Libraries, schools and clinics want rooms disinfected at night, with no staff present. They need a self-driving robot that carries ultraviolet lamps through the rooms, finds its way round furniture and returns to its dock. The lamps must go out when a person comes near from any side, and one failed part must not keep them lit. Anyone must be able to stop the robot from any side, see which end is its front, and wheel it away without power or tools.

We sell about 300 a year through dealers, who set the robots up and repair them with hand tools. It is a middle-priced product. We are a sheet-metal and machining shop with few fitters, and cannot pay for steel moulds for large parts.

It works indoors on dry, hard floors. It must take the tube that dealers stock (40 W, 253.7 nm, 19 mm across, 1,199 mm between G13 cap faces). It must fit our present dock, which charges 25.9 V batteries through two contacts 50 mm apart and 119 mm above the floor, with an infrared beacon midway.

| Target | Value |
|---|---|
| Lamp power | 240 W |
| Shelf lit, 1 m from the robot's middle | up to 2.3 m high |
| Working time, at a draw of 370 W | 2.7 h |
| Travel speed | 0.8 m/s |
| Length, width, height | at most 650, 600, 1,900 mm |
| Turns on the spot | in an 800 mm aisle |
| Mass | at most 70 kg |
| Sill; ramp | 10 mm; 1:12, held without power |
| Push at 1.5 m height, any side, without tipping | 13 % of its weight |
| Push at the top, base held | 100 N |
| Wall met at 0.3 m/s | 800 N on the front |
| Threshold met at speed | 570 N on each driven wheel |

---

**What the floors and the people ask**

I budget 55 kg, and size strength and drive for 590 N (60 kg), so that late additions do no harm. The hardest demand is the push. 13 % of the weight at 1,500 mm asks the robot to stand on a base that reaches 0.13 x 1,500 = 195 mm from its centre of mass, even while it leans. If it then rests on one corner, that corner bears 590 N.

**Turning in an 800 mm aisle**

Two driven wheels stand at mid-length, 396 mm apart, with a castor near each corner. The bumper's corner is then 331 mm from the turning point, so the robot turns in 663 mm. With the driven wheels 183 mm further back, where the rear castors stand, that corner would swing at 489 mm, a circle of 978 mm.

**A tall column on a short base**

The castors swivel 183 mm ahead of and behind the middle, with 21 mm of trail. Turned inward they stand at 162 mm, and 162 / 1,500 is only 11 %. A body at the size limits would move them out 45 mm, but would turn in 797 mm, which leaves nothing in the aisle. Ballast raises the test's push along with the weight.

So eight stops hang from the floor plate and bear nothing on a level floor. Four acetal wheels, 63 mm across, hang 2 mm above the floor with their outer faces 221 mm from the centreline. They are wheels because a sill touches anything so low. Four steel skids hang 11 mm up at the ends, and pass a 10 mm sill.

On one stop, the wheel's bracket bears 590 x 13.5 / 92 = 87 MPa and the skid's toe 590 x 28 / 213 = 78 MPa. The 5 mm S235 floor plate is the weak place: I estimate up to 210 MPa in it, against 235, which a load test must prove.

**Wheels that drive, hold and let go**

To climb a 10 mm sill, a 63 mm castor needs a horizontal force of 1.07 times its load. Driving forward, the castors trail to 162 mm ahead of the middle and 204 mm behind, so with the mass centred and 284 of the 590 N on the driven tyres, the front two bear 306 x 204 / 366 = 171 N, and need 183 N. Two gearless hub motors of 7 N m give 2 x 7 / 0.0825 = 170 N, and twice that at their peak of 14 N m. At 700° a second they run at 1.0 m/s. Geared motors inboard lose for lack of room: only 2 mm lie between each wheel's carrier and the side wall.

A 1:12 ramp pulls with 49 N, or 2.0 N m a wheel. A spring-applied brake of 4 N m on each wheel closes when power fails. One knob at the rear pulls both brakes off through Bowden cables, by 21 mm.

A threshold's 570 N puts 423 N on the outer bearing (6002, 2,850 N static) and bends the C45 axle at its clamp with 570 x 60 = 34 N m, about 98 MPa, against a yield of at least 305. The axle is hollow for the motor's cable, so its clamp's M8 screws are drawn up to 8 N m only.

**Keeping the tyres loaded**

Fixed driven wheels would lose the floor at every sill. A swinging arm would let drive and brake forces change the tyre's load. So each carrier, milled from 6061, slides upright on two 12 mm posts, 10 mm each way. The spring gives 12 x 8.1 = 97 N and the wheel's own weight 45 N, so each tyre presses with 142 N. The sill then needs friction of 183 / 284 = 0.64, which dry rubber should give. At 570 N each ball bush bears 570 x 67 / 73 / 2 = 262 N, of 410 N rated.

**Light up to the top shelf**

240 W means six of the dealers' tubes. They stand in a ring round a polished aluminium core, 90 mm across, from 414 to 1,613 mm above the floor. From a shelf 2.3 m high and 1 m away, the line of sight under the cap's side meets the tubes at 1,614 mm, and under its corner at 1,583 mm. A lifting mast would add nothing.

I considered letting the six 8 mm guard rods carry the cap. At 100 N one rod would bear 124,000 / (3 x 108) = 383 N, and it buckles at about 246 N with hinged ends. The extruded core's wall alone carries it at 8.5 MPa, where 6063-T6 yields at 170. The rods only fend off light knocks.

**Lamps out before anyone is near**

Two person sensors sit in each side of the cap, 40 mm apart. A sensor's contact closes only while it has power and sees nobody. Two separate chains follow, each with a sensor of its own on every side: one opens the lamp contactor, the other the ballasts' enable line. With one sensor a side, both chains would read the same contact, and one that stuck closed would keep the lamps lit. Before each run the controller cuts the sensors one at a time, and sees that sensor's relay drop and close again. Cut together, the other three in a chain would hide a stuck one. A contact in each contactor reports a weld. One stop button stands on top at 1,700 mm, in a standing adult's reach from every side, and one on the rear slope. Both cut lamps and drives.

**Battery in the middle, electrics round it**

The pack of 25.9 V and 50 Ah holds 1,295 Wh, and 370 W for 2.7 h takes 77 % of it. At 10 kg it belongs low, between the wheels. They block the sides and the column blocks the top, so it slides in from the front, onto a floating plug at the rear.

Two folded bulkheads and two side walls, spot welded, make a box round it between the floor plate and a 5 mm aluminium upper plate. Computer and motor driver flank the door on two trays; the power parts fill a rear tray.

The lidar looks out through a 45 mm gap over the body. Four posts carry the column across it, and the front two shade narrow sectors of its 270° view. The ballasts lie above the gap, so nothing above battery voltage crosses it, inside the posts. The main circuit is 10 mm², its branches 6 mm². Loops above the carriers let the motor and brake cables follow the travel.

**Two shells from one forming tool**

At 300 a year, large covers are vacuum formed from ASA. Front and rear shell come from one shape, turned round, so one tool serves both. Forming leaves the wall 2 to 4.5 mm thick, so nothing is sized to its inner face, and the shells' brackets slide in slots. The covers next to the lamps are painted against their light. Sheet-metal parts are laser cut; posts and core are extrusions, whose dies are cheap. A black strip marks the front.

**Building and servicing**

Wheels and suspensions are built on the bench. The floor plate takes castors and stops, then the box, suspensions, trays, upper plate, deck and column. Then come battery, shells and tubes. Tubes turn out by hand. Most other units are screwed and plugged, so dealers change them with hand tools, a hub motor as a whole. A new battery means taking off the front shell and a bar, which I accept because the dock does the daily charging.

**Check against the brief**

- Lamp power: met, 6 x 40 W.
- Shelf at 2.3 m: met; the cap's corners hide 8 mm of glass.
- Working time: met at a draw of 370 W; the draw itself is to be tested. The ballasts take 3 x 3.7 x 25.9 = 287 W, which leaves 83 W for the rest.
- Speed: met, 1.0 m/s.
- Size: met, 560 x 500 x 1,700 mm over the top button.
- Turning: met, 663 mm.
- Mass: met by estimate, 55 kg, and still met at the 60 kg taken for the loads.
- Sill: to be tested; at 60 kg the need exceeds rated torque by 8 %, so the climb takes peak torque. If the tyres slip, their springs must be set harder.
- Ramp: met, the brakes hold twice what it asks.
- Push at 1.5 m: to be tested. I estimate 13.1 % at the worst corner, a thin margin that depends on shimming the stabiliser wheels to 2 mm.
- 100 N at the top: met in the core; the plates below are to be tested.
- 800 N on the front: the rail bears up to about 141 MPa of 235, under the camera's slot; its weld and the floor plate behind it are to be tested.
- 570 N on a wheel: met in axle, bearings and bushes; carrier, bridge and floor plate are to be tested.
- People near: the sensors' cover all round is to be tested, and whether the robot's own motion trips them; if so, the lamps can burn only at standstill.
- One failed part: met in the circuit. If one sensor or relay sticks closed, or the lamp contactor welds, the other chain still puts the lamps out. The test before each run finds a stuck sensor or relay, and the contactor's own contact reports the weld.
- Stopping from any side: met for a standing adult, missed for a child, who reaches only the button at the rear, and for a seated person, who by accessibility rules reaches down to about 380 mm and so misses that one too, at 260 mm. Before release, two more stop buttons that withstand the lamps' light must stand on opposite corners of the deck, 392 mm up, where every side has one within reach, in series with the present two; the room for them under the deck's cover has to be worked out. The model still lacks these two buttons.
- Moving by hand, marked front, dock and tube: met, by the brake knob, the black strip, contacts 50 mm apart and 119 mm up with the receiver midway, and G13 holders 1,199 mm apart.
- Finding its way, docking and disinfecting: not shown. The sensors are in the model; the software and the dose in a room are to be worked out and tested.
- Cost: not costed; parts and hours must be priced before release.

design.py (build123d, millimetres) builds the pieces and their assembly, and ends with product, the parts list, where each made piece names the folder of its shop programs. Its other words: bodies: what moves as one, the first standing still; joins: how the copies of a body hold; joints: a tree, each at 0 in the pose drawn; stops: copies that meet at the end of a range; couples: gears, screws, belts and cables; rolls: how it runs on the floor; springs: their two ends; cables: drawn only; order: each copy with the way it comes from, and how far; show: about six seconds of the product at work; along: threaded on before the wire is fixed; yearly: how many are made in a year; spec: the ratings, loads, sizes and flows of such a product; drives: what moves each axis. Part 1 of 5:

FILE: design.py
"""UV-C disinfection robot: a differential-drive chassis with a six-lamp column. The front is -y, the robot's left +x."""

import functools
import math
import re

from build123d import *


# Body
WALL = 3  # formed covers; the body's wall runs from 2 at the top to 4.5 at the rim, so nothing is sized to its inner face
DRAFT = 1  # the body's walls lean, to leave the hollow forming tool
BOND = 0.2  # bond line of adhesives
PAINT = 0.1  # primer and UV-proof lacquer
SEAM = 0.6  # gap between covers
BODY_SEAM, BODY_PLAY = 2, 1.5  # the shadow gap down each side; the gap round what stands in the body's openings
BODY_W, BODY_L, BODY_BOW, BODY_R = 456, 538, 800, 75  # plan at the lower edge; the ends are bowed
BODY_Z0, BODY_Z1 = 32, 302
ROOF_Z, ROOF_W, ROOF_L, ROOF_R, ROOF_BOW = 200, 512, 580, 80, 1500  # foot of the four slopes, outside the walls
TOP_W, TOP_L, TOP_R = 400, 384, 50  # their top
SHOULDER_R, TOP_EDGE_R = 18, 10
HATCH_W, HATCH_L, HATCH_R = 384, 340, 35  # opening for the top cover
LIP_GAP, LIP_FOAM = 2, (200, 5, 3)  # each shell's top lip floats over the upper plate, on a foam strip that is squeezed by a third
STRIP_W, STRIP_H, STRIP_Z = 396, 25, 182
EYE_W, EYE_H, EYE_Z = 80, 13, 71
BLANK_D, BLANK_ANGLE = 16, 4.5  # round grey cap beside the camera's window, so many degrees round the bow
BLANK_HOLE = 13
PANE_T, PANE_LAP, PANE_BOND = 3, 6, 0.3  # the pane behind the strip's opening springs to the wall, and is bedded in gap-filling adhesive
BUMPER_T, BUMPER_Z0, BUMPER_H, BUMPER_END, BUMPER_R = 22, 30, 24, -185, 8
RIBBON_T, RIBBON_H, RIBBON_LEAD = 4, 12, 75  # ribbon switch in the bumper; its lead leaves its left end, so many degrees round the corner, and rises beyond the rail
BUMPER_Z = BUMPER_Z0 + BUMPER_H / 2
LEAD_HOLE, LINER_HOLE, FLOOR_HOLE = 12, 12, 22  # for a lead with its round plug; for a bush that passes one; for a bush that passes a USB plug
SONAR_D, SONAR_HOLE, SONAR_L, SONAR_THREAD, SONAR_ANGLE = 18, 18.5, 22, 16, 9  # ultrasonic sensors M18, to each side on the bow
SONAR_NUT, SONAR_SAG = (24, 4), 0.1  # the nut draws up on any wall to 10 thick, and bridges its curve
BACK_W, BACK_H, BACK_R, BACK_Z = 164, 104, 12, 152  # opening at the rear panel
STOP_Z, STOP_HOLE = 260, 22.5  # stop button on the rear slope
DOUBLER, DOUBLER_BOND = (64, 48), 0.35  # it backs the wall there, where that is drawn thin
TAB_L, TAB_H, TAB_Z, TAB_BOND, TAB_RAMP = 56, 50, 210, 0.1, 60  # joining tab behind the seam, its line of solvent cement, and the slant that leads the rear shell on
BRACKET_W, BRACKET_H, BRACKET_SCREW, SHELL_HOLE = 30, 22, 12, 6  # on the floor and deck plates; the covers' screws go in from the sides
BRACKET_REACH, BRACKET_TAIL, DECK_BRACKET_REACH, DECK_BRACKET_TAIL = 18, 7, 13, 8  # to each side of the foot's screw
BRACKET_IN, BRACKET_OUT = 3.5, 1.5  # a shell's bracket slides so far in the floor plate's slot, to meet the wall as it was formed
BRACKET_YS, DECK_BRACKET_Y = (108, 162), 70
JUNCTION, JUNCTION_ANGLE, JUNCTION_Z, JUNCTION_BOND = (48, 22, 20), 10, 118, 0.4  # a box in each shell, with a socket for each of its three leads and one for the frame's

# Fastening
CLEAR = {3: 3.4, 4: 4.5, 5: 5.5, 6: 6.6, 8: 9}  # clearance holes
PITCH = {3: 0.5, 4: 0.7, 5: 0.8, 6: 1, 8: 1.25}
SINK = 11.2  # countersink for ISO 10642 M5
CLINCH = {3: 4.2, 4: 5.4, 5: 6.4}  # holes for self-clinching nuts and standoffs
LEAD_IN = 0.5
SHEET, BEND_R = 2, 2  # folded steel
MID = SHEET / 2
EAR = 4  # mounting ears of the bought electrics

# Castors
CASTOR_D, CASTOR_W, CASTOR_H, CASTOR_TRAIL = 63, 28, 84, 21
CASTOR_PLATE, CASTOR_T, CASTOR_HOLES, CASTOR_RACE, CASTOR_RACE_H, CASTOR_AXLE = 66, 2.5, 50, 42, 9, 6
CASTOR_X, CASTOR_Y = 157, 183

# Stabilisers: they hang clear of the floor at the body's rim, and catch it when a push lifts two castors
STAB_X, STAB_Y, STAB_CLEAR = 207, 135, 2  # two brackets on each side; their wheels' height over the floor
STAB_D, STAB_W, STAB_BORE, STAB_RECESS = CASTOR_D, 11, 10.2, (18, 4)  # the wheel rolls over a sill as a castor does
STAB_SPACER, STAB_FLOAT, STAB_SCREW_L = (10, 6.4, 8), 0.5, 25  # it runs on a clamped spacer: outside, bore, length; its end play each way
STAB_SHANK, STAB_TAB, STAB_TAB_PLAY = 22, (12, 4), 0.4  # brackets and skids are cut from the floor plate's sheet, and welded into its slots
SKID_SPOTS = ((92, -233, 160), (102, 226, 0))  # two skids at each end: the left ones' shanks, and their turn from pointing aft
SKID_REACH, SKID_H, SKID_CLEAR, SKID_R, SKID_TIP_R = 41, 16, 11, 6, 2  # they pass over a 10 mm sill, and under shell and bumper

# Frame
FLOOR_Z, FLOOR_T, FLOOR_INSET = CASTOR_H, 5, 13  # the rail round its front stands 4 to 5 clear of the shell
FLOOR_TOP = FLOOR_Z + FLOOR_T
RAIL_T, RAIL_H, RAIL_Z, RAIL_END, RAIL_WINDOW = FLOOR_T, 54, 61, 70, (84, 17)  # it backs the bumper, and ends so many degrees round the corner
WHEEL_GAP_X, WHEEL_GAP_L = 154, 176  # notch for a wheel
LEG_GAP_X, LEG_GAP_L, LEAD_GAP_X, LEAD_GAP_L = 100, 98, 87, 26  # notches for a carrier with its brake, and for a motor cable
PLATE_T = 5  # aluminium plates
UPPER_W, UPPER_L, UPPER_R = 386, 350, 40
UPPER_TOP = BODY_Z1 - WALL - LIP_GAP
UPPER_Z = UPPER_TOP - PLATE_T
FRAME_H = UPPER_Z - FLOOR_TOP
BULKHEAD_W, BULKHEAD_Y, FLANGE, FLANGE_HOLE = 390, 96, 24, 15  # y of the inner face; holes from the web's far face
BULKHEAD_SCREWS = (-175, -60, 60, 175)
DOOR_W, DOOR_H, DOOR_Z = 176, 148, 171  # the battery slides out forward through it
GROMMET_D, GROMMET_Z, GROMMET_XS = 30, 269, (-165, -85, 85, 165)
SIDE_X, SIDE_Z, SIDE_H, SIDE_WINDOW, SIDE_WINDOW_Z = 112, 130, 150, (110, 56), 180  # side walls
TRAY_W, TRAY_H, TRAY_T, TRAY_Z, TRAY_SCREWS = 380, 150, PLATE_T, 174, (356, 126)
WING_X, WING_IN, WING_OUT, WING_SCREWS = 162, 70, 52, 202  # a front tray on each side of the door: its unit's middle, its edges from there, the inner screws
BATTERY_W, BATTERY_L, BATTERY_H, BATTERY_PLAY = 170, 190, 140, 2
HANDLE_W, HANDLE_OUT, HANDLE_T, HANDLE_Z = 134, 50, 12, 108  # the battery's bow handle
RUNNER_X, RUNNER_W, RUNNER_H, RUNNER_ENDS, RUNNER_RAMP = 70, 20, 12, (-245, 90), 30  # they bridge the sill; the front end slopes
RUNNER_RELIEF, RUNNER_BRIDGE, RUNNER_YS, RUNNER_BORE = (-123, -93), 3.5, (-215, -40, 40), (10, 6)
STRAP_W, STRAP_Y, STRAP_X, STRAP_FOOT = 25, 64, 100, 109  # fixed hoops that guide the battery
MAT, MAT_T = (150, 120), 3  # buffer behind the battery
BAR_L, BAR_W, FOAM_L, FOAM_FREE = 216, 25, 150, 12  # the bar across the door, whose foam is squeezed by a third
PANEL_W, PANEL_H, PANEL_Y, PANEL_SCREW_X = 180, 124, 254, 80  # rear panel; y of its outer face
SPEAKER_AT, SPEAKER_HOLES, SPEAKER_DEEP = (-48, 170), 42, 32  # on the rear panel
ISOLATOR_AT, ISOLATOR_HOLE, ISOLATOR_HOLES = (52, 170), 32, 46
BUTTON_AT, BUTTON_HOLE, BUTTON_DEEP = (4, 187), 19.2, 30
PORT_AT, PORT_HOLE, PORT_DEEP, PORT_HOLES = (4, 154), 24, 26, ((-9.5, 12), (9.5, -12))  # D-size panel socket
CHARGE_W, CHARGE_H, CHARGE_T, CHARGE_Z, CHARGE_SCREWS = 110, 30, 12, 119, 92
CONTACT_D, CONTACT_T, CONTACT_STUD, CONTACT_THREAD, CONTACT_PITCH, CONTACT_SEAT = 20, 4, 22, 14, 50, 1.5
DOCK_D, DOCK_HOLE, DOCK_DEEP = 12, 12.5, 28  # infrared receiver between the charge contacts
FAN_Y, FAN_SIZE, FAN_T, FAN_HOLES, FAN_BORE, GUARD_T = 178, 80, 25, 71.5, 76, 1.6  # 80 mm fan
SPACER_T, SCREEN_W, SCREEN_END, SCREEN_TAB = 3, 63, 35, 50  # the dust screen slides out from under the fan, to the left
FAN_TOP = FLOOR_TOP + SPACER_T + FAN_T
CAMERA_Y, CAMERA_HOLES = -241, 45  # it hangs under the floor plate
LIGHT_X, LIGHT_Y, LIGHT_L, LIGHT_HOLE, LIGHT_HOLE_Y = 196, 191, 46, 6, 190  # green light bars under the sides

# Hub motor; z runs outward from the middle of the tyre
WHEEL_D, TRACK, TYRE_W, TYRE_R = 165, 396, 42, 8
DRUM_D, DRUM_LIP, DRUM_RIM, DRUM_FLOOR, DRUM_WEB, RIB = 134, 138, -30, 8, 17, 4
ROTOR_D, ROTOR_Z0, ROTOR_Z1, DRUM_ROOM, POLES = 116, -25, 2, 108, 30
DRUM_BOSS, DRUM_BORE, POCKET_R = 42, 27, 6  # the bore passes the mandrel that guides the magnets over the stator, and a puller
STATOR_D, STATOR_Z0, STATOR_Z1, YOKE_D, SLOTS = 103, -24, 1, 70, 27
HUB_D, HUB_Z0, HUB_Z1, SPIDER_Z = 32, -20, 0, -14  # the stator's hub
OUTER_BEARING, INNER_BEARING = (15, 32, 9, 20.4), (17, 35, 10, 22.8)  # 6002, 6003: bore, outside, width, inner ring
DRUM_SEAT, COVER_SEAT = OUTER_BEARING[1] - 0.02, INNER_BEARING[1] - 0.02  # N7, as the outer rings turn and the aluminium warms
SLIP, WAVE_D, WAVE_T, WAVE_GAP = 0.02, 22, 0.25, 0.9  # the standing inner rings slide on the axle, and a wave washer takes up the lengths
COVER_T, COVER_BOSS, COVER_END, SPIGOT_H, COVER_PCD = 5, 44, -48.5, 3, 125
BOSS_FLATS, BOSS_FLATS_L = 40, 7  # they drive the brake's disc
BRAKE_D, BRAKE_Z, BRAKE_HOLES, BRAKE_THREAD, DISC_D, DISC_Z, DISC_T = 84, -39, 72, 12, 62, -46.5, 4  # spring-applied brake
LEVER_R, LEVER_W, LEVER_Z, LEVER_T, RAMP_RING = 66, 10, -47, 3, (68, 78)  # its release lever turns a ring of ball ramps, which lifts the armature
LEVER_ANGLE, LEVER_SWING, LEVER_PLAY, BRAKE_LEAD_ANGLE = 135, 18, 0.1, 60  # the middle of its swing, and where the coil's lead leaves
SHEATH_D, WIRE_D, SHEATH_SEAT, ANCHOR_GAP, ANCHOR_L = 5, 1.5, 5, 30, 8  # Bowden cable, and its anchor on the brake
SEAL_D, SEAL_W = 30, 7  # shaft seal 17 x 30 x 7
CODE_D, CODE_BORE, CODE_T, CODE_Z = 50, 38, 3, -31  # encoder ring
READER, READER_SEAT, READER_GAP = (9, 18, 3), 0.5, 0.8  # its reader lies in a seat of the stator's spider
HALL, HALL_CIRCLE, HALL_SLOTS = (1.6, 4, 4), 50.4, 3  # a Hall sensor in every third slot, facing the magnets: 120 electrical degrees apart
HALL_BOARD, HALL_BOARD_Z, HALL_BOARD_T, HALL_BOARD_ARC = (98, 106), -27.5, 1, 90
SEAT_D, COLLAR_D, STUB_D, STUB_FLATS, STUB_Z, AXLE_END = 20, 24, 16, 14, -60, -82  # axle
MANDREL_THREAD = 10  # M6 in its outer end
AXLE_BORE, AXLE_BORE_Z, EXIT_D, EXIT_Z = 8, -21, 7, -25  # cable way
MOTOR_LEAD, BOOT_SEAT, BOOT_D, BOOT_L, BOOT_FLANGE = 6.5, 9, 9.6, 6, (14, 2)  # a rubber bush seals the cable in the axle's mouth
KEY_W, KEY_L, KEY_DEPTH, KEY_Z = 6, 14, 3.5, -10  # DIN 6885 A 6 x 6
CLIP_GROOVE, CLIP_SLOT = 19, 1.3  # DIN 471 20 x 1.2

# Suspension: each wheel's carrier slides on two upright posts, so that drive and brake leave the tyre's load as it is
TRAVEL = 10  # each way
GUIDE_X, GUIDE_Y, GUIDE_D, GUIDE_SEAT, GUIDE_THREAD = 131, 62, 12, 5, 18  # hardened posts, from the floor plate into the bridge
BUSH_D, BUSH_L, BUSH_BACK, BUSH_TUBE = 21, 30, 0.5, (20, 2)  # two linear ball bushes LM12 on each, with a tube between them
PAD_T, PAD_D, PAD_BORE = 3, 26, 11.4  # rubber stop rings, stretched over the posts
CARRIER_T, CARRIER_R, CARRIER_EDGE, TOWER_W, TOWER_H = 30, 7, 3, 32, 104  # a tower round each post
BELLY_W, SADDLE_Z, RECESS_PLAY = 84, 140, 2  # between the towers; the brake lies in a recess
TOWER_Z = FLOOR_TOP + PAD_T + TRAVEL
BUSH_ZS, BUSH_TUBE_L = (TOWER_Z + BUSH_BACK, TOWER_Z + TOWER_H - BUSH_BACK - BUSH_L), TOWER_H - 2 * (BUSH_BACK + BUSH_L)
RECESS_X = TRACK / 2 + STUB_Z - GUIDE_X
CLAMP_W, CLAMP_L, CLAMP_T, CLAMP_SCREWS, CLAMP_THREAD = 20, 50, 10, 32, 18  # the axle is hollow: the cap's two M8 screws are drawn up evenly to 8 N m only, with thread lock
CLAMP_X, CLAMP_Z = (RECESS_X - CARRIER_T / 2) / 2, (WHEEL_D - STUB_FLATS) / 2
BELLY_Z = CLAMP_Z + 0.5  # the axle stands proud, so that the cap grips
CHANNEL_W, CHANNEL_H = STUB_D + 0.2, STUB_FLATS - 0.5
BRIDGE_W, BRIDGE_L, BRIDGE_H, BRIDGE_SCREWS, BRIDGE_HOLE = 30, 150, 20, 86, 6  # it ties the posts' heads to the side wall
BRIDGE_X, BRIDGE_Z = SIDE_X + SHEET + BRIDGE_W / 2 - GUIDE_X, TOWER_Z + TOWER_H + TRAVEL + PAD_T
GUIDE_L = BRIDGE_Z + GUIDE_SEAT - FLOOR_TOP
SPRING_D, SPRING_WIRE, SPRING_COILS, SPRING_FREE, SPRING_L = 24, 3, 11, 86, 74  # 8.1 N/mm, 97 N as set: with the wheel's weight each tyre bears 142 N
SPRING_Y, SPRING_POCKET, SPRING_PILOT = -22, (25, 5), (17, 8)
PILOT_FLANGE, PILOT_SEAT, SETTER_L = 4, (8.5, 5), 45  # an M8 screw sets the spring, 10 N a turn, and a nut locks it
SPRING_Z = SADDLE_Z - SPRING_POCKET[1]
PILOT_Z = SPRING_Z + SPRING_L + PILOT_FLANGE
DAMPER_Y, DAMPER_D, DAMPER_L, DAMPER_ROD, DAMPER_COLLAR, DAMPER_STUDS = 22, 15, 63, 6, (10, 3), (8, 28)  # M5 at both ends
GRIP_D, GRIP_W, GRIP_BAND, GRIP_LINER, GRIP_REACH = 6, 12, 0.8, 1.5, 11.5  # rubber-lined P-clips, which squeeze the motor's cable
GRIP_Z, GRIP_SPACER, GRIP_THREAD = 111, 15, 10  # one stands off the carrier, the other lies on the side wall
GRIP_RISE, GRIP_LEGS = GRIP_D / 2 + GRIP_LINER + GRIP_BAND, 2 * GRIP_BAND + 0.2

# Brake release: a knob at the rear pulls both brakes' levers
RELEASE_AT, RELEASE_Y, RELEASE_W, RELEASE_H, RELEASE_SCREWS = (140, 135), 240, 48, 62, 34  # on its bracket; y of the outer face
RELEASE_D, RELEASE_HOLE, RELEASE_L, RELEASE_FLANGE = 16, 16.5, 46, (22, 3)  # its barrel, M16 x 1
KNOB_D, KNOB_T, KNOB_STEM, KNOB_HOLE, KNOB_Y = 26, 10, 6, 32, 266  # it stands out where the bow falls away, and a wall meets the shell first
RELEASE_TRAVEL = round(2 * LEVER_R * math.sin(math.radians(LEVER_SWING / 2)))

# Electrics on the trays: across, and height above the floor
COMPUTER, DRIVER, UNIT_HOLES = (104, 100, 50), (140, 80, 31), (92, 120)
GYRO_AT, GYRO, GYRO_HOLES = (-108, -190), (36, 36, 18), 48  # on the floor plate
DRAWER_AT, DRAWER, DRAWER_HOLES, DRAWER_NOSE, DRAWER_IN = (12, 166), (48, 24, 20), 64, (16, 48), 14  # the plug that the battery slides onto
POLE_XS, POLE_D, POLE_L, POLE_SLEEVE = {"plus": 17, "minus": 8, "charge plus": -8, "charge minus": -17}, 3.6, 10, 5  # the battery's pins, and the sleeves that take them
CONVERTER_AT, CONVERTER, CONVERTER_HOLES = (-102, 135), (74, 56, 30), 86
BUS_AT, BUS, BUS_HOLES = (-20, 146), (64, 18, 14), 76
FUSE_AT, FUSE, FUSE_HOLES = (115, 228), (50, 24, 22), 62
CONTACTOR_ATS, CONTACTOR, CONTACTOR_HOLES = ((25, 224), (-90, 218)), (38, 38, 42), 50  # drives, lamps
SOCKET, SOCKET_DEPTH, PLUG_L, STUD_H, STUD_NUT = (12, 9), 6, 10, 8, 8  # keyed sockets, their plugs, terminal studs
ROUND_NOSE, ROUND_D, ROUND_L, ROUND_LEAD = 6.5, 10, 22, 4  # keyed M8 plugs, which pass the posts
BOARD_T, BOARD_R = 1.6, 3
BOARD_AT, BOARD, BOARD_HOLES, BOARD_RISE = (100, 154), (130, 100), (120, 90), 7  # control board
BOARD_PLUGS = {
    "supply": (-46, -40), "battery": (-30, -41), "computer": (-14, -41), "fan": (0, -41), "dock": (13, -41), "rear shell": (34, -40),
    "drive contactor": (-44, 41), "lamp contactor": (-25, 41), "ballasts": (-6, 41), "front shell": (16, 41), "cap": (40, 40),
    "light 1": (57, -21), "light 2": (57, -7), "light 3": (57, 7), "light 4": (57, 21),
}

# Lidar, posts and deck
LIDAR_Y, LIDAR_D, LIDAR_TOP = -137, 48, 330
LIDAR_BASE, LIDAR_BASE_H, LIDAR_Z, LIDAR_HOLES = 60, 38, 252, 40
CRADLE_W, CRADLE_L, CRADLE_SCREWS, CRADLE_SPAN = 68, 50, 98, 116  # lidar bracket
POST, POST_X, POST_Y, POST_R = 25, 174, 118, 2
POST_BORE, POST_PORT, POST_THREAD = 13, 8, 15  # cable way and two screw ports on a diagonal
DECK_W, DECK_L, DECK_BOW, DECK_R, DECK_EDGE_R, DECK_Z0, DECK_Z1 = 396, 426, 900, 60, 7, 347, 392
DECK_PLATE_Z = DECK_Z0 + 1
DECK_FLOOR = DECK_PLATE_Z + PLATE_T
POST_H = DECK_PLATE_Z - UPPER_TOP
BALLAST, BALLAST_HOLES, BALLAST_CIRCLE = (170, 40, 28), 182, 144
BLOCK_AT, BLOCK, BLOCK_HOLES = (85, 160), (64, 26, 16), 76  # distribution block
COUPLER_AT, COUPLER, COUPLER_HOLES = (-135, 0), (40, 20, 18), 52  # the column's leads plug in here
DECK_JUNCTION, DECK_JUNCTION_AT = (40, 22, 20), (85, -160)  # for the ballasts' signals

# Column
LAMPS, LAMP_CIRCLE, LAMP_D, LAMP_L = 6, 86, 19, 1199
LAMP_CAP_D, LAMP_CAP_L, HOLDER_PROUD = 23, 22, 11  # the holders' sprung faces are pressed in by half of their 3 mm
PIN_D, PIN_L, PIN_PITCH = 2.4, 7, 12.7  # G13 cap
ROD_CIRCLE, ROD_D = 108, 8
ROD_THREAD, ROD_HOLE, ROD_GAP = 16, 9, 0.5  # a rod is cut short, so that its screw draws it taut; the deck cover slides up the rods
CORE_D = 90
CORE_WALL, CORE_PORTS, CORE_BOSS, CORE_SLIT, CORE_SEAT, CORE_THREAD = 2.5, 38, 12, 2.4, 3, 17
COLLAR, COLLAR_EDGE, FOOT_FACE, SLOT_W = 202, 1, 403, 3.4
HEAD_FACE = FOOT_FACE + LAMP_L + 2 * HOLDER_PROUD
END_T, END_FLANGE, END_D, END_FLATS, END_BORE = 20, 6, 232, 208, 35  # end plates under the collars
LIGHTEN_D, LIGHTEN_CIRCLE, LIGHTEN_DEPTH, SLOT_DEPTH, END_THREAD = 38, 72, 15, 8, 8
HOLDER_D, HOLDER_SEAT, HOLDER_SCREWS, HOLDER_FLANGE = 26, 26.4, 36, 4  # G13 holder
FOOT_BACK, HEAD_BACK = FOOT_FACE - END_T, HEAD_FACE + END_T

# Cap
CAP_W, CAP_R, CAP_FLAT, CAP_FLAT_R = 279, 48, 238, 110
CAP_DRAFT = 3  # the walls of cap and deck lean, to leave the forming tool
CAP_Z0, CAP_RIM, CAP_TOP = HEAD_BACK - END_FLANGE - WALL, 1648, 1690
LID_T, LID_EDGE = 6, 2
CAP_Z1 = CAP_TOP - WALL - SEAM
LID_W = CAP_W + 2 * (CAP_Z1 - CAP_RIM) * math.tan(math.radians(CAP_DRAFT))
PIR_Z, PIR_BEZEL, PIR_PITCH = 1669, 21, 40  # two sensors on each side, one for each chain
PIR_HOLE, PIR_THREAD, PIR_DEEP, GASKET_T, GASKET_FREE = 16.5, 16, 14, 1.4, 2
POD_W, POD_L, POD_Y, POD_R, POD_DROP, POD_FACET = 92, 26, -120, 6, 13, 12  # under the front edge; the drop is from the head's back
POD_RISE, POD_SCREW, POD_TAB, POD_HOLE = 8, (36, -88), 12, ROUND_D + 1
LOOK_W, LOOK_H, LOOK_DEEP = 76, 12, 15  # the camera that looks down from it
CAP_BOARD_Y, CAP_BOARD, CAP_BOARD_HOLES, CAP_BOARD_RISE = 62, (84, 62), (74, 52), 20
CAP_PLUGS = {"link": (10, -31, 0), "front": (-18, -31, 0), "left": (42, 0, 90), "rear": (0, 31, 180), "right": (-42, 0, 270), "stop": (21, 31, 180), "front 2": (26, -31, 0), "left 2": (42, 15, 90), "rear 2": (-21, 31, 180), "right 2": (-42, -15, 270)}  # mouths on its edges, and their turn
WELL_AT, WELL_D, WELL_WALL, WELL_FLANGE, WELL_DEEP, WELL_HOLE = (LIGHTEN_CIRCLE, 0), 46, 2, 56, 17, 16.5  # a yellow well in the lid holds the upper stop button, its head at 1700
ROD_Z = FOOT_BACK + END_FLANGE
ROD_L = HEAD_BACK - END_FLANGE - ROD_GAP - ROD_Z

LOW = (Align.CENTER, Align.CENTER, Align.MIN)
HIGH = (Align.CENTER, Align.CENTER, Align.MAX)
LEAN, CAP_LEAN = math.tan(math.radians(DRAFT)), math.tan(math.radians(CAP_DRAFT))


# Patterns


def grid(across, along, at=(0, 0)):
    return [(at[0] + i * across / 2, at[1] + j * along / 2) for i in (-1, 1) for j in (-1, 1)]


def pair(across, along, at=(0, 0)):
    return [(at[0] + i * across / 2, at[1] + i * along / 2) for i in (-1, 1)]


def ring(radius, count, start=0):
    angles = [math.radians(start + 360 * k / count) for k in range(count)]
    return [(radius * math.cos(a), radius * math.sin(a)) for a in angles]


def on_bow(angle, z):
    """A place on the front wall, so many degrees round its bow; z points out."""
    return Pos(0, BODY_BOW - BODY_L / 2, z) * Rot(0, 0, angle) * Pos(0, (z - BODY_Z0) * LEAN - BODY_BOW, 0) * Rot(90 - DRAFT, 0, 0)


def on_band(bow, angle):
    """The same on a band whose middle is the origin."""
    return Pos(0, bow, 0) * Rot(0, 0, angle) * Pos(0, -bow, 0) * Rot(90, 0, 0)


def pane_inset(z, bond=PANE_BOND):
    return WALL + bond + (z - BODY_Z0) * LEAN


def pane_place(z):
    return Pos(0, pane_inset(z) - BODY_L / 2, z) * Rot(-DRAFT, 0, 0)


def seen_from_above(places):
    return [tuple(place.position)[:2] for place in places]


HALF_TURN = Rot(0, 0, 180)
BOTH = (Location(), HALF_TURN)
FLIP = Rot(180, 0, 0)
BRACKET_X = BODY_W / 2 - WALL - (FLOOR_TOP - BODY_Z0) * LEAN - BRACKET_REACH
BRACKET_PLACES = [turn * Pos(side * BRACKET_X, -y, FLOOR_TOP) * Rot(0, 0, 90 - 90 * side) for turn in BOTH for side in (-1, 1) for y in BRACKET_YS]
DECK_BRACKET_X = DECK_W / 2 - WALL - (DECK_FLOOR - DECK_Z0) * CAP_LEAN - DECK_BRACKET_REACH
DECK_BRACKETS = [turn * Pos(DECK_BRACKET_X, side * DECK_BRACKET_Y, DECK_FLOOR) for turn in BOTH for side in (-1, 1)]
BRACKET_FACE, DECK_BRACKET_FACE = [Pos(reach - BRACKET_SCREW * lean, 0, BRACKET_SCREW) * Rot(0, 90 - draft, 0) for reach, lean, draft in ((BRACKET_REACH, LEAN, DRAFT), (DECK_BRACKET_REACH, CAP_LEAN, CAP_DRAFT))]
SHELL_SCREWS = [place * BRACKET_FACE * Pos(0, 0, WALL) for place in BRACKET_PLACES]
DECK_SCREWS = [place * DECK_BRACKET_FACE * Pos(0, 0, WALL) for place in DECK_BRACKETS]
STRIP_BOW, RAIL_BOW = BODY_BOW - pane_inset(STRIP_Z), BODY_BOW - FLOOR_INSET + RAIL_T
STRIP_SONARS = [on_band(STRIP_BOW, side * SONAR_ANGLE) for side in (-1, 1)]
SONAR_PLACES = [pane_place(STRIP_Z) * place for place in STRIP_SONARS] + [HALF_TURN * on_bow(side * SONAR_ANGLE, STRIP_Z) for side in (-1, 1)]
BLANK_PLACE = on_bow(BLANK_ANGLE, EYE_Z)
END_SLOPE = (ROOF_L - TOP_L) / 2 / (BODY_Z1 - ROOF_Z)
STOP_PLACE = Location(Plane((0, ROOF_L / 2 - (STOP_Z - ROOF_Z) * END_SLOPE, STOP_Z), (1, 0, 0), (0, 1, END_SLOPE)))
WELL_PLACE = Pos(*WELL_AT, CAP_TOP)
CAP_STOP_PLACE = WELL_PLACE * Pos(0, 0, -WELL_DEEP)
PIR_PLACES = [Rot(0, 0, 90 * k) * Pos(x, -CAP_W / 2 - (PIR_Z - CAP_RIM) * CAP_LEAN, PIR_Z) * Rot(90 + CAP_DRAFT, 0, 0) for x in (0, PIR_PITCH) for k in range(4)]
CASTORS = grid(2 * CASTOR_X, 2 * CASTOR_Y)
CASTOR_SCREWS = [p for at in CASTORS for p in grid(CASTOR_HOLES, CASTOR_HOLES, at)]
STAB_SEATS = [turn * Pos(STAB_X, side * STAB_Y) for turn in BOTH for side in (-1, 1)]
SKID_SEATS = [Pos(side * x, y) * Rot(0, 0, -side * turn) for x, y, turn in SKID_SPOTS for side in (-1, 1)]
FOOT_SCREWS = [(x, side * (BULKHEAD_Y + FLANGE_HOLE)) for side in (-1, 1) for x in BULKHEAD_SCREWS]
TOP_SCREWS = [(x, side * (BULKHEAD_Y + SHEET - FLANGE_HOLE)) for side in (-1, 1) for x in BULKHEAD_SCREWS]
PANEL_SCREWS = pair(2 * PANEL_SCREW_X, 0, (0, PANEL_Y - FLANGE_HOLE))
CARRIERS = [turn * Pos(GUIDE_X, 0, 0) for turn in BOTH]
GUIDES, GUIDE_SPOTS = pair(0, 2 * GUIDE_Y), grid(2 * GUIDE_X, 2 * GUIDE_Y)
BRIDGE_NUTS, GRIP_NUT = pair(BRIDGE_SCREWS, 0, (0, BRIDGE_Z + BRIDGE_H / 2)), (0, GROMMET_Z - GRIP_REACH)
RELEASE_TAPS = pair(RELEASE_SCREWS, 0, (RELEASE_AT[0], RELEASE_Y - FLANGE_HOLE))
RUNNER_SCREWS = [(x, y) for x in (-RUNNER_X, RUNNER_X) for y in RUNNER_YS]
GYRO_TAPS = pair(0, GYRO_HOLES, GYRO_AT)
STRAP_SCREWS = grid(2 * STRAP_X, 2 * STRAP_Y)
FAN_SCREWS = grid(FAN_HOLES, FAN_HOLES, (0, FAN_Y))
CAMERA_SCREWS = pair(CAMERA_HOLES, 0, (0, CAMERA_Y))
CAMERA_LEAD = (-122, -136)  # hole in the floor plate
LIGHT_LEADS = grid(2 * LIGHT_X, 2 * LIGHT_HOLE_Y)
POSTS = grid(2 * POST_X, 2 * POST_Y)
POST_SCREWS = [p for at in POSTS for p in pair(2 * POST_PORT, 2 * POST_PORT, at)]
CRADLE_TAPS = pair(CRADLE_SCREWS, 0, (0, LIDAR_Y))
REAR_TRAY_NUTS = grid(*TRAY_SCREWS, (0, TRAY_Z))
FRONT_TRAY_NUTS, BAR_NUTS = REAR_TRAY_NUTS + grid(WING_SCREWS, TRAY_SCREWS[1], (0, TRAY_Z)), pair(WING_SCREWS, 0, (0, TRAY_Z))
WING_SUNK, WING_BAR = [[(x - WING_X, z - TRAY_Z) for x, z in nuts if x > 0] for nuts in (FRONT_TRAY_NUTS, BAR_NUTS)]
FRONT_TAPS, DRAWER_TAPS = grid(*UNIT_HOLES), pair(0, DRAWER_HOLES, DRAWER_AT)
REAR_TAPS = pair(CONVERTER_HOLES, 0, CONVERTER_AT) + pair(0, BUS_HOLES, BUS_AT) + pair(FUSE_HOLES, 0, FUSE_AT) + [p for at in CONTACTOR_ATS for p in pair(CONTACTOR_HOLES, 0, at)]
BALLASTS = [Rot(0, 0, 120 * k) * Pos(BALLAST_CIRCLE, 0, DECK_FLOOR) * Rot(0, 0, 90) for k in range(3)]
DECK_TAPS = seen_from_above(place * Pos(*p) for place in BALLASTS for p in pair(BALLAST_HOLES, 0)) + pair(BLOCK_HOLES, 0, BLOCK_AT) + pair(0, COUPLER_HOLES, COUPLER_AT)
RODS, LAMP_SPOTS, STANDOFFS = ring(ROD_CIRCLE, LAMPS), ring(LAMP_CIRCLE, LAMPS, 30), ring(ROD_CIRCLE, 4, 45)
LAMP_TURNS = [Rot(0, 0, 30 + 360 / LAMPS * k) * Pos(LAMP_CIRCLE, 0, 0) for k in range(LAMPS)]
HOLDER_TAPS = seen_from_above(turn * Pos(*p) for turn in LAMP_TURNS for p in pair(0, HOLDER_SCREWS))
POD_TAPS = pair(2 * POD_SCREW[0], 0, (0, POD_SCREW[1]))
CAP_BOARD_TAPS = grid(*CAP_BOARD_HOLES, (0, CAP_BOARD_Y))


# Sketches


def plan(width, length, bow, radius, inset=0):
    """A rounded rectangle whose two ends are bowed."""
    with BuildSketch() as outline:
        Rectangle(width - 2 * inset, 2 * length)
        for side in (-1, 1):
            with Locations((0, side * (bow - length / 2))):
                Circle(bow - inset, mode=Mode.INTERSECT)
        fillet(outline.vertices(), radius - inset)
    return outline.sketch


def body_plan(inset=0):
    return plan(BODY_W, BODY_L, BODY_BOW, BODY_R, inset)


def half_section(points):
    """A section (radius, z) to be revolved about z."""
    with BuildSketch(Plane.XZ) as section:
        with BuildLine():
            Polyline(*points, close=True)
        make_face()
    return section.sketch


def folded(plane, points):
    """The section of folded sheet along its middle line."""
    with BuildSketch(plane) as section:
        with BuildLine():
            FilletPolyline(*points, radius=BEND_R + MID)
        trace(line_width=SHEET)
    return section.sketch


def hat(brim, leg, foot, crown):
    """The middle line of a strap with two feet."""
    return [(brim, foot), (leg, foot), (leg, crown), (-leg, crown), (-leg, foot), (-brim, foot)]


def circles(builder):
    """Its round edges, in groups from the smallest to the largest."""
    return builder.edges().filter_by(GeomType.CIRCLE).group_by(SortBy.RADIUS)


def tapped(d, depth):
    """The section of a blind tapped hole that runs down from z = 0, with the drill's point."""
    core, deep = (d - PITCH[d]) / 2, depth + 3 * PITCH[d]
    return [(0, 0), (d / 2, 0), (d / 2, -depth), (core, -depth), (core, -deep), (0, -deep - 0.6 * core)]


@functools.cache
def blind_thread(d, depth):
    with BuildPart() as hole:
        revolve(half_section(tapped(d, depth)), Axis.Z)
    return hole.part


# Covers


@functools.cache
def body_form(inset=0, foot=BODY_Z0):
    """The solid of the body, so far under its skin."""
    side_slope = (ROOF_W - TOP_W) / 2 / (BODY_Z1 - ROOF_Z)
    with BuildPart() as roof:
        for z, width, length, radius in ((ROOF_Z, ROOF_W, ROOF_L, ROOF_R), (BODY_Z1, TOP_W, TOP_L, TOP_R)):
            with BuildSketch(Plane.XY.offset(z)):
                add(plan(width - 2 * inset * math.hypot(1, side_slope), length - 2 * inset * math.hypot(1, END_SLOPE), ROOF_BOW, radius - inset))
        loft(ruled=True)
        extrude(roof.faces().sort_by(Axis.Z)[0], amount=ROOF_Z)
    with BuildPart() as body:
        for z in (foot, BODY_Z1 - inset):
            with BuildSketch(Plane.XY.offset(z)):
                add(body_plan(inset + (z - BODY_Z0) * LEAN))
        loft(ruled=True)
        add(roof.part, mode=Mode.INTERSECT)
        fillet(body.edges().group_by(Axis.Z)[-1], TOP_EDGE_R - inset)
        shoulder = [e for e in body.edges() if ROOF_Z < e.bounding_box().min.Z and e.bounding_box().max.Z < BODY_Z1 - 2 * TOP_EDGE_R]
        fillet(shoulder, SHOULDER_R - inset)
    return body.part


@functools.cache
def half_shell():
    """The front half of the body as it is formed; the rear half is the same, turned round. The two of one forming stay a pair, so their walls match at the seam."""
    with BuildPart() as shell:
        add(body_form())
        add(body_form(WALL, BODY_Z0 - 1), mode=Mode.SUBTRACT)
        split(bisect_by=Plane.XZ.offset(BODY_SEAM / 2))
        with BuildSketch(Plane.XY.offset(BODY_Z1 + 1)):
            RectangleRounded(HATCH_W, HATCH_L, HATCH_R)
        extrude(amount=-2 * WALL, mode=Mode.SUBTRACT)
        with Locations(*SHELL_SCREWS[:4]):
            Hole(SHELL_HOLE / 2, 2 * WALL)
    return shell.part


def make_front_shell():
    with BuildPart() as shell:
        add(half_shell())
        with BuildSketch(Plane.XZ.offset(BODY_L / 2 - BODY_R)):
            with Locations((0, STRIP_Z)):
                SlotOverall(STRIP_W, STRIP_H)
            with Locations((0, EYE_Z)):
                SlotOverall(EYE_W, EYE_H)
        extrude(amount=BODY_R + 1, mode=Mode.SUBTRACT)
        with Locations(BLANK_PLACE):
            Hole(BLANK_HOLE / 2, 3 * WALL)
        with Locations(RIBBON_PLACE):
            Hole(LEAD_HOLE / 2, 2 * WALL)  # the ribbon switch's lead
    return shell.part


def make_rear_shell():
    with BuildPart() as shell:
        add(half_shell(), rotation=(0, 0, 180))
        with BuildSketch(Plane.XZ.offset(BODY_R - BODY_L / 2)):
            with Locations((0, BACK_Z)):
                RectangleRounded(BACK_W, BACK_H, BACK_R)
            with Locations(RELEASE_AT):
                Circle(KNOB_HOLE / 2)
        extrude(amount=-BODY_R - 1, mode=Mode.SUBTRACT)
        with Locations(*SONAR_PLACES[2:]):
            Hole(SONAR_HOLE / 2, 3 * WALL)
        with Locations(STOP_PLACE):
            Hole(STOP_HOLE / 2, 3 * WALL)
    return shell.part


def make_top_cover():
    with BuildPart() as cover:
        with BuildSketch():
            RectangleRounded(HATCH_W - 2 * BODY_PLAY, HATCH_L - 2 * BODY_PLAY, HATCH_R - BODY_PLAY)
            with Locations(*POSTS):
                RectangleRounded(POST + SEAM, POST + SEAM, POST_R, mode=Mode.SUBTRACT)
            with Locations((0, LIDAR_Y)):
                Circle(LIDAR_D / 2 + 1, mode=Mode.SUBTRACT)
        extrude(amount=WALL)
    return cover.part


def make_seam_tab():
    """The slanted end points to the rear; z points away from the wall."""
    with BuildPart() as tab:
        with BuildSketch(Plane.XZ):
            Polygon((-TAB_L / 2, 0), (TAB_L / 2 - WALL * math.tan(math.radians(TAB_RAMP)), 0), (TAB_L / 2, WALL), (-TAB_L / 2, WALL), align=None)
        extrude(amount=TAB_H / 2, both=True)
    return tab.part


def make_stop_doubler():
    with BuildPart() as doubler:
        with BuildSketch():
            RectangleRounded(*DOUBLER, 8)
            Circle(STOP_HOLE / 2, mode=Mode.SUBTRACT)
        extrude(amount=-WALL)
    return doubler.part


BRACKET_FOLD, DECK_BRACKET_FOLD = [
    (Plane.XZ, [(-tail, MID), (reach - MID - MID * lean, MID), (reach - MID - BRACKET_H * lean, BRACKET_H)])
    for reach, tail, lean in ((BRACKET_REACH, BRACKET_TAIL, LEAN), (DECK_BRACKET_REACH, DECK_BRACKET_TAIL, CAP_LEAN))
]


def make_shell_bracket():
    with BuildPart() as bracket:
        extrude(folded(*BRACKET_FOLD), amount=BRACKET_W / 2, both=True)
        with Locations(Location(), BRACKET_FACE):
            Hole(CLINCH[4] / 2, 2 * SHEET)
    return bracket.part


def make_deck_bracket():
    with BuildPart() as bracket:
        extrude(folded(*DECK_BRACKET_FOLD), amount=BRACKET_W / 2, both=True)
        Hole(CLEAR[4] / 2)
        with Locations(DECK_BRACKET_FACE):
            Hole(CLINCH[4] / 2, 2 * SHEET)
    return bracket.part


STRIP_END = 48  # degrees round the corner at which the strip's pane ends
CORNER_X = BODY_W / 2 - BODY_R
CORNER_Y = BODY_BOW - math.sqrt((BODY_BOW - BODY_R) ** 2 - CORNER_X**2)  # the corner's centre, behind the front
RIBBON_PLACE = Pos(CORNER_X, CORNER_Y - BODY_L / 2, BUMPER_Z) * Rot(0, 0, RIBBON_LEAD) * Pos(0, (BUMPER_Z - BODY_Z0) * LEAN - BODY_R, 0) * Rot(90 - DRAFT, 0, 0)


STRIP_BAND = pane_inset(STRIP_Z), PANE_T, STRIP_H + 2 * PANE_LAP, STRIP_END
RAIL_BAND = FLOOR_INSET - RAIL_T, RAIL_T, RAIL_H, RAIL_END


def band(inset, thickness, height, end):
    """It follows the inside of the front wall; its origin lies in the middle of its outer face."""
    with BuildPart() as strip:
        with BuildSketch():
            with Locations((0, BODY_L / 2 - inset)):
                add(body_plan(inset))
                add(body_plan(inset + thickness), mode=Mode.SUBTRACT)
        extrude(amount=height / 2, both=True)
        for side in (-1, 1):
            way = (-side * math.cos(math.radians(end)), -math.sin(math.radians(end)), 0)
            split(bisect_by=Plane((side * CORNER_X, CORNER_Y - inset, 0), z_dir=way))
    return strip.part


def rail_window():
    """For the depth camera."""
    with BuildSketch() as window:
        with Locations((0, EYE_Z - RAIL_Z)):
            SlotOverall(*RAIL_WINDOW)
    return window.sketch


def make_bumper_rail():
    with BuildPart() as rail:
        add(band(*RAIL_BAND))
        with BuildSketch(Plane(on_band(RAIL_BOW, 0))):
            add(rail_window())
        extrude(amount=-2 * RAIL_T, mode=Mode.SUBTRACT)
    return rail.part


def make_front_strip():
    with BuildPart() as strip:
        add(band(*STRIP_BAND))
        with Locations(*STRIP_SONARS):
            Hole(SONAR_HOLE / 2, 3 * PANE_T)
    return strip.part


@functools.cache
def bumper_form():
    with BuildPart() as form:
        with BuildSketch(Plane.XY.offset(BUMPER_Z0)):
            add(body_plan(-BUMPER_T))
        extrude(amount=BUMPER_H)
        fillet(form.edges().filter_by(Plane.XY), BUMPER_R)
    return form.part


def make_bumper():
    """Skinned foam, soft enough to pass a leg's push on to the ribbon switch in its groove."""
    with BuildPart() as bumper:
        add(bumper_form())
        for z in (BUMPER_Z0 - 1, BUMPER_Z0 + BUMPER_H + 1):
            with BuildSketch(Plane.XY.offset(z)):
                add(body_plan((z - BODY_Z0) * LEAN - BOND))
        loft(ruled=True, mode=Mode.SUBTRACT)
        with BuildSketch(Plane.XY.offset(BUMPER_Z)):
            add(body_plan(-BOND - RIBBON_T))
        extrude(amount=RIBBON_H / 2, both=True, mode=Mode.SUBTRACT)
        split(bisect_by=Plane.XZ.offset(-BUMPER_END))
    return bumper.part


@functools.cache
def deck_form(inset=0, foot=DECK_Z0):
    with BuildPart() as deck:
        for z in (foot, DECK_Z1 - inset):
            with BuildSketch(Plane.XY.offset(z)):
                add(plan(DECK_W, DECK_L, DECK_BOW, DECK_R, inset + (z - DECK_Z0) * CAP_LEAN))
        loft(ruled=True)
        fillet(deck.edges().group_by(Axis.Z)[-1], DECK_EDGE_R - inset)
    return deck.part

def column_opening():
    with BuildSketch() as opening:
        Circle(COLLAR / 2 + SEAM / 2)
        with Locations(*RODS):
            Circle(ROD_HOLE / 2)
    return opening.sketch


def make_deck_cover():
    with BuildPart() as cover:
        add(deck_form())
        add(deck_form(WALL, DECK_Z0 - 1), mode=Mode.SUBTRACT)
        with BuildSketch(Plane.XY.offset(DECK_Z1)):
            add(column_opening())
        extrude(amount=2 * WALL, both=True, mode=Mode.SUBTRACT)
        with Locations(*DECK_SCREWS):
            Hole(CLEAR[4] / 2, 2 * WALL)
    return cover.part


@functools.cache
def cap_form(inset=0, top=CAP_Z1):
    """The solid of the cap, so far under its skin: a cushion under four nearly upright walls."""
    spread = (top + inset - CAP_RIM) * CAP_LEAN
    with BuildPart() as cap:
        for z, width, radius in ((CAP_Z0, CAP_FLAT, CAP_FLAT_R), (CAP_RIM, CAP_W, CAP_R), (top + inset, CAP_W + 2 * spread, CAP_R + spread)):
            with BuildSketch(Plane.XY.offset(z)):
                RectangleRounded(width, width, radius)
        loft(ruled=True)
        fillet(cap.edges().filter_by_position(Axis.Z, CAP_RIM - 0.1, CAP_RIM + 0.1), 2 * WALL)
        if inset:
            offset(amount=-inset)
    return cap.part


def make_cap_tray():
    with BuildPart() as tray:
        add(cap_form())
        add(cap_form(WALL, CAP_Z1 + 1), mode=Mode.SUBTRACT)
        with BuildSketch(Plane.XY.offset(CAP_Z0 - 1)):
            add(column_opening())
            with Locations((0, POD_Y)):
                RectangleRounded(POD_W + SEAM, POD_L + SEAM, POD_R + SEAM / 2)
        extrude(amount=CAP_RIM - CAP_Z0 + 2 * WALL, mode=Mode.SUBTRACT)
        with Locations(*PIR_PLACES):
            Hole(PIR_HOLE / 2, 3 * WALL)
    return tray.part


LID_R = CAP_R + (LID_W - CAP_W) / 2
LID_REBATE = WALL + SEAM


def make_cap_lid():
    with BuildPart() as lid:
        with BuildSketch():
            RectangleRounded(LID_W, LID_W, LID_R)
        extrude(amount=-WALL)
        fillet(lid.edges().group_by(Axis.Z)[-1], LID_EDGE)
        with BuildSketch():
            RectangleRounded(LID_W - 2 * LID_REBATE, LID_W - 2 * LID_REBATE, LID_R - LID_REBATE)
        extrude(amount=-LID_T)
        with Locations(*STANDOFFS):
            CounterSinkHole(CLEAR[5] / 2, SINK / 2, counter_sink_angle=90)
        with Locations(WELL_AT):
            CounterBoreHole(WELL_D / 2 + WELL_WALL + BOND, WELL_FLANGE / 2 + BOND, WELL_WALL)
    return lid.part


WELL_OUTSIDE = [(WELL_D / 2 + WELL_WALL - 1, -WELL_DEEP - WELL_WALL), (WELL_D / 2 + WELL_WALL, 1 - WELL_DEEP - WELL_WALL), (WELL_D / 2 + WELL_WALL, -WELL_WALL), (WELL_FLANGE / 2, -WELL_WALL), (WELL_FLANGE / 2, 0)]
WELL_INSIDE = [(WELL_D / 2 + 1, 0), (WELL_D / 2, -1), (WELL_D / 2, -WELL_DEEP), (WELL_HOLE / 2, -WELL_DEEP)]


def make_stop_well():
    """Its flange lies in the lid, which so takes a blow on the button."""
    with BuildPart() as well:
        revolve(half_section([*WELL_OUTSIDE, *WELL_INSIDE, (WELL_HOLE / 2, -WELL_DEEP - WELL_WALL)]), Axis.Z)
    return well.part


LOOK_PLACE = Pos(0, POD_Y - POD_L / 2 + POD_FACET / 2, POD_FACET / 2 - POD_DROP) * Rot(135, 0, 0)


def make_camera_pod():
    with BuildPart() as pod:
        with BuildSketch(Plane.XY.offset(-POD_DROP)):
            with Locations((0, POD_Y)):
                RectangleRounded(POD_W, POD_L, POD_R)
        extrude(amount=POD_DROP + POD_RISE)
        split(bisect_by=Plane(LOOK_PLACE), keep=Keep.BOTTOM)
        with BuildSketch():
            with Locations(*[(x, y - POD_TAB) for x, y in POD_TAPS]):
                SlotCenterToCenter(2 * POD_TAB, POD_TAB, rotation=90)
            with Locations(*POD_TAPS):
                Circle(CLEAR[3] / 2, mode=Mode.SUBTRACT)
        extrude(amount=WALL)
        with BuildSketch(Plane(LOOK_PLACE)):
            SlotOverall(LOOK_W + 2 * BOND, LOOK_H + 2 * BOND)
        extrude(amount=-LOOK_DEEP, mode=Mode.SUBTRACT)
        with Locations(LOOK_PLACE):
            Hole(POD_HOLE / 2, 2 * POD_L)
    return pod.part


# Frame


FLOOR_THREADS = {5: FOOT_SCREWS + PANEL_SCREWS + RELEASE_TAPS + STRAP_SCREWS + RUNNER_SCREWS, 4: FAN_SCREWS + GYRO_TAPS}


def make_floor_plate():
    with BuildPart() as plate:
        with BuildSketch() as flat:
            add(body_plan(FLOOR_INSET))
            for x, length in ((WHEEL_GAP_X, WHEEL_GAP_L), (LEG_GAP_X, LEG_GAP_L), (LEAD_GAP_X, LEAD_GAP_L)):
                with Locations(*pair(2 * x + BODY_W, 0)):
                    Rectangle(BODY_W, length, mode=Mode.SUBTRACT)
            fillet(flat.vertices().filter_by_position(Axis.Y, -WHEEL_GAP_L / 2 - 1, WHEEL_GAP_L / 2 + 1), FLOOR_T)
            with Locations(*seen_from_above(place * Pos((BRACKET_OUT - BRACKET_IN) / 2, 0) for place in BRACKET_PLACES)):
                SlotCenterToCenter(BRACKET_IN + BRACKET_OUT, CLEAR[4], mode=Mode.SUBTRACT)
            with Locations(*STAB_SEATS, *SKID_SEATS):
                Rectangle(FLOOR_T + STAB_TAB_PLAY, STAB_TAB[0] + STAB_TAB_PLAY, mode=Mode.SUBTRACT)
            for y in (-30, -20, -10, 0, 10, 20, 30):  # fan grille
                with Locations((0, FAN_Y + y)):
                    SlotOverall(round(math.sqrt(FAN_BORE**2 - 4 * y**2)), 6, mode=Mode.SUBTRACT)
        extrude(amount=FLOOR_T)
        for d, spots in (
            (CLEAR[6], CASTOR_SCREWS + GUIDE_SPOTS),
            *FLOOR_THREADS.items(),
            (CLEAR[4], CAMERA_SCREWS),
            (LIGHT_HOLE, LIGHT_LEADS),
            (FLOOR_HOLE, [CAMERA_LEAD]),
        ):
            with Locations(*spots):
                Hole(d / 2)
    return plate.part


STAB_DROP, SKID_DROP = FLOOR_Z - STAB_CLEAR - STAB_D / 2, FLOOR_Z - SKID_CLEAR


def stabiliser_shank(drop):
    """It hangs from the floor plate's underside, which is y = 0; its tab stands in the plate's slot."""
    with BuildSketch() as shank:
        Rectangle(*STAB_TAB, align=(Align.CENTER, Align.MIN))
        chamfer(shank.vertices().group_by(Axis.Y)[-1], 2 * LEAD_IN)
        Rectangle(STAB_SHANK, drop, align=(Align.CENTER, Align.MAX))
    return shank.sketch


def make_stabiliser_bracket():
    with BuildPart() as bracket:
        with BuildSketch():
            add(stabiliser_shank(STAB_DROP))
            with Locations((0, -STAB_DROP)):
                Circle(STAB_SHANK / 2)
        extrude(amount=FLOOR_T)
        with Locations((0, -STAB_DROP)):
            Hole(CLEAR[6] / 2)
    return bracket.part


def make_stabiliser_skid():
    """Its toe points along x."""
    with BuildPart() as skid:
        with BuildSketch() as side:
            add(stabiliser_shank(SKID_DROP))
            with Locations((0, -SKID_DROP)):
                Rectangle(SKID_REACH, SKID_H, align=(Align.MIN, Align.MIN))
            sole, instep = side.vertices().group_by(Axis.Y)[:2]
            fillet([sole.sort_by(Axis.X)[0], *instep], SKID_R)
            fillet(side.vertices().group_by(Axis.Y)[0].sort_by(Axis.X)[-1], SKID_TIP_R)
        extrude(amount=FLOOR_T)
    return skid.part


STAB_RIM = [(STAB_D / 2 - LEAD_IN, STAB_W), (STAB_D / 2, STAB_W - LEAD_IN), (STAB_D / 2, LEAD_IN), (STAB_D / 2 - LEAD_IN, 0)]
STAB_HUB = STAB_W - STAB_RECESS[1]
STAB_INSIDE = [
    (STAB_RECESS[0] / 2 + LEAD_IN, STAB_W), (STAB_RECESS[0] / 2, STAB_W - LEAD_IN), (STAB_RECESS[0] / 2, STAB_HUB),
    (STAB_BORE / 2 + LEAD_IN, STAB_HUB), (STAB_BORE / 2, STAB_HUB - LEAD_IN), (STAB_BORE / 2, LEAD_IN), (STAB_BORE / 2 + LEAD_IN, 0),
]


def make_stabiliser_wheel():
    """The screw's head lies in its recess."""
    with BuildPart() as wheel:
        revolve(half_section([*STAB_RIM, *STAB_INSIDE[::-1]]), Axis.Z)
    return wheel.part


BULKHEAD_FOLD = Plane.YZ, [(FLANGE, MID), (MID, MID), (MID, FRAME_H - MID), (SHEET - FLANGE, FRAME_H - MID)]
SIDE_FOLD = Plane.XY, [(FLANGE, MID - BULKHEAD_Y), (MID, MID - BULKHEAD_Y), (MID, BULKHEAD_Y - MID), (FLANGE, BULKHEAD_Y - MID)]
STRAP_FOLD = Plane.XZ, hat(STRAP_FOOT, BATTERY_W / 2 + BATTERY_PLAY + MID, MID, RUNNER_H + BATTERY_H + BATTERY_PLAY + MID)
CRADLE_FOLD = Plane.XZ, hat(CRADLE_SPAN / 2, CRADLE_W / 2 + MID, UPPER_Z - LIDAR_Z - MID, -MID)
PANEL_FOLD = Plane.YZ, [(FLANGE, MID), (MID, MID), (MID, PANEL_H)]
RELEASE_FOLD = Plane.YZ, [(-FLANGE, MID), (-MID, MID), (-MID, RELEASE_H)]


def make_bulkhead():
    """The rear one; its origin lies on the floor plate, under the web's inner face."""
    with BuildPart() as bulkhead:
        extrude(folded(*BULKHEAD_FOLD), amount=BULKHEAD_W / 2, both=True)
        with BuildSketch(Plane.XZ.shift_origin((0, 0, -FLOOR_TOP))):
            with Locations((0, DOOR_Z)):
                RectangleRounded(DOOR_W, DOOR_H, 4)
            with Locations(*[(x, GROMMET_Z) for x in GROMMET_XS]):
                Circle(GROMMET_D / 2)
            with Locations(*FRONT_TRAY_NUTS, *BAR_NUTS):
                Circle(CLINCH[5] / 2)
        extrude(amount=-SHEET, mode=Mode.SUBTRACT)
        with Locations(*[(x, FLANGE_HOLE, 0) for x in BULKHEAD_SCREWS]):
            Hole(CLEAR[5] / 2, 2 * SHEET)
        with Locations(*[(x, SHEET - FLANGE_HOLE, FRAME_H) for x in BULKHEAD_SCREWS]):
            Hole(CLINCH[5] / 2, 2 * SHEET)
    return bulkhead.part


def make_side_wall():
    with BuildPart() as wall:
        extrude(folded(*SIDE_FOLD), amount=SIDE_H / 2, both=True)
        with BuildSketch(Plane.YZ.shift_origin((0, 0, -SIDE_Z - SIDE_H / 2))):
            with Locations((0, SIDE_WINDOW_Z)):
                RectangleRounded(*SIDE_WINDOW, 20)
            with Locations(*BRIDGE_NUTS, GRIP_NUT):
                Circle(CLINCH[5] / 2)
        extrude(amount=SHEET, mode=Mode.SUBTRACT)
    return wall.part


def make_upper_plate():
    with BuildPart() as plate:
        with BuildSketch():
            RectangleRounded(UPPER_W, UPPER_L, UPPER_R)
        extrude(amount=-PLATE_T)
        for d, spots in ((LIDAR_D + 2, [(0, LIDAR_Y)]), (LINER_HOLE, POSTS), (CLEAR[5], POST_SCREWS), (4, CRADLE_TAPS)):
            with Locations(*spots):
                Hole(d / 2)
        with Locations(*TOP_SCREWS):
            CounterSinkHole(CLEAR[5] / 2, SINK / 2, counter_sink_angle=90)
    return plate.part
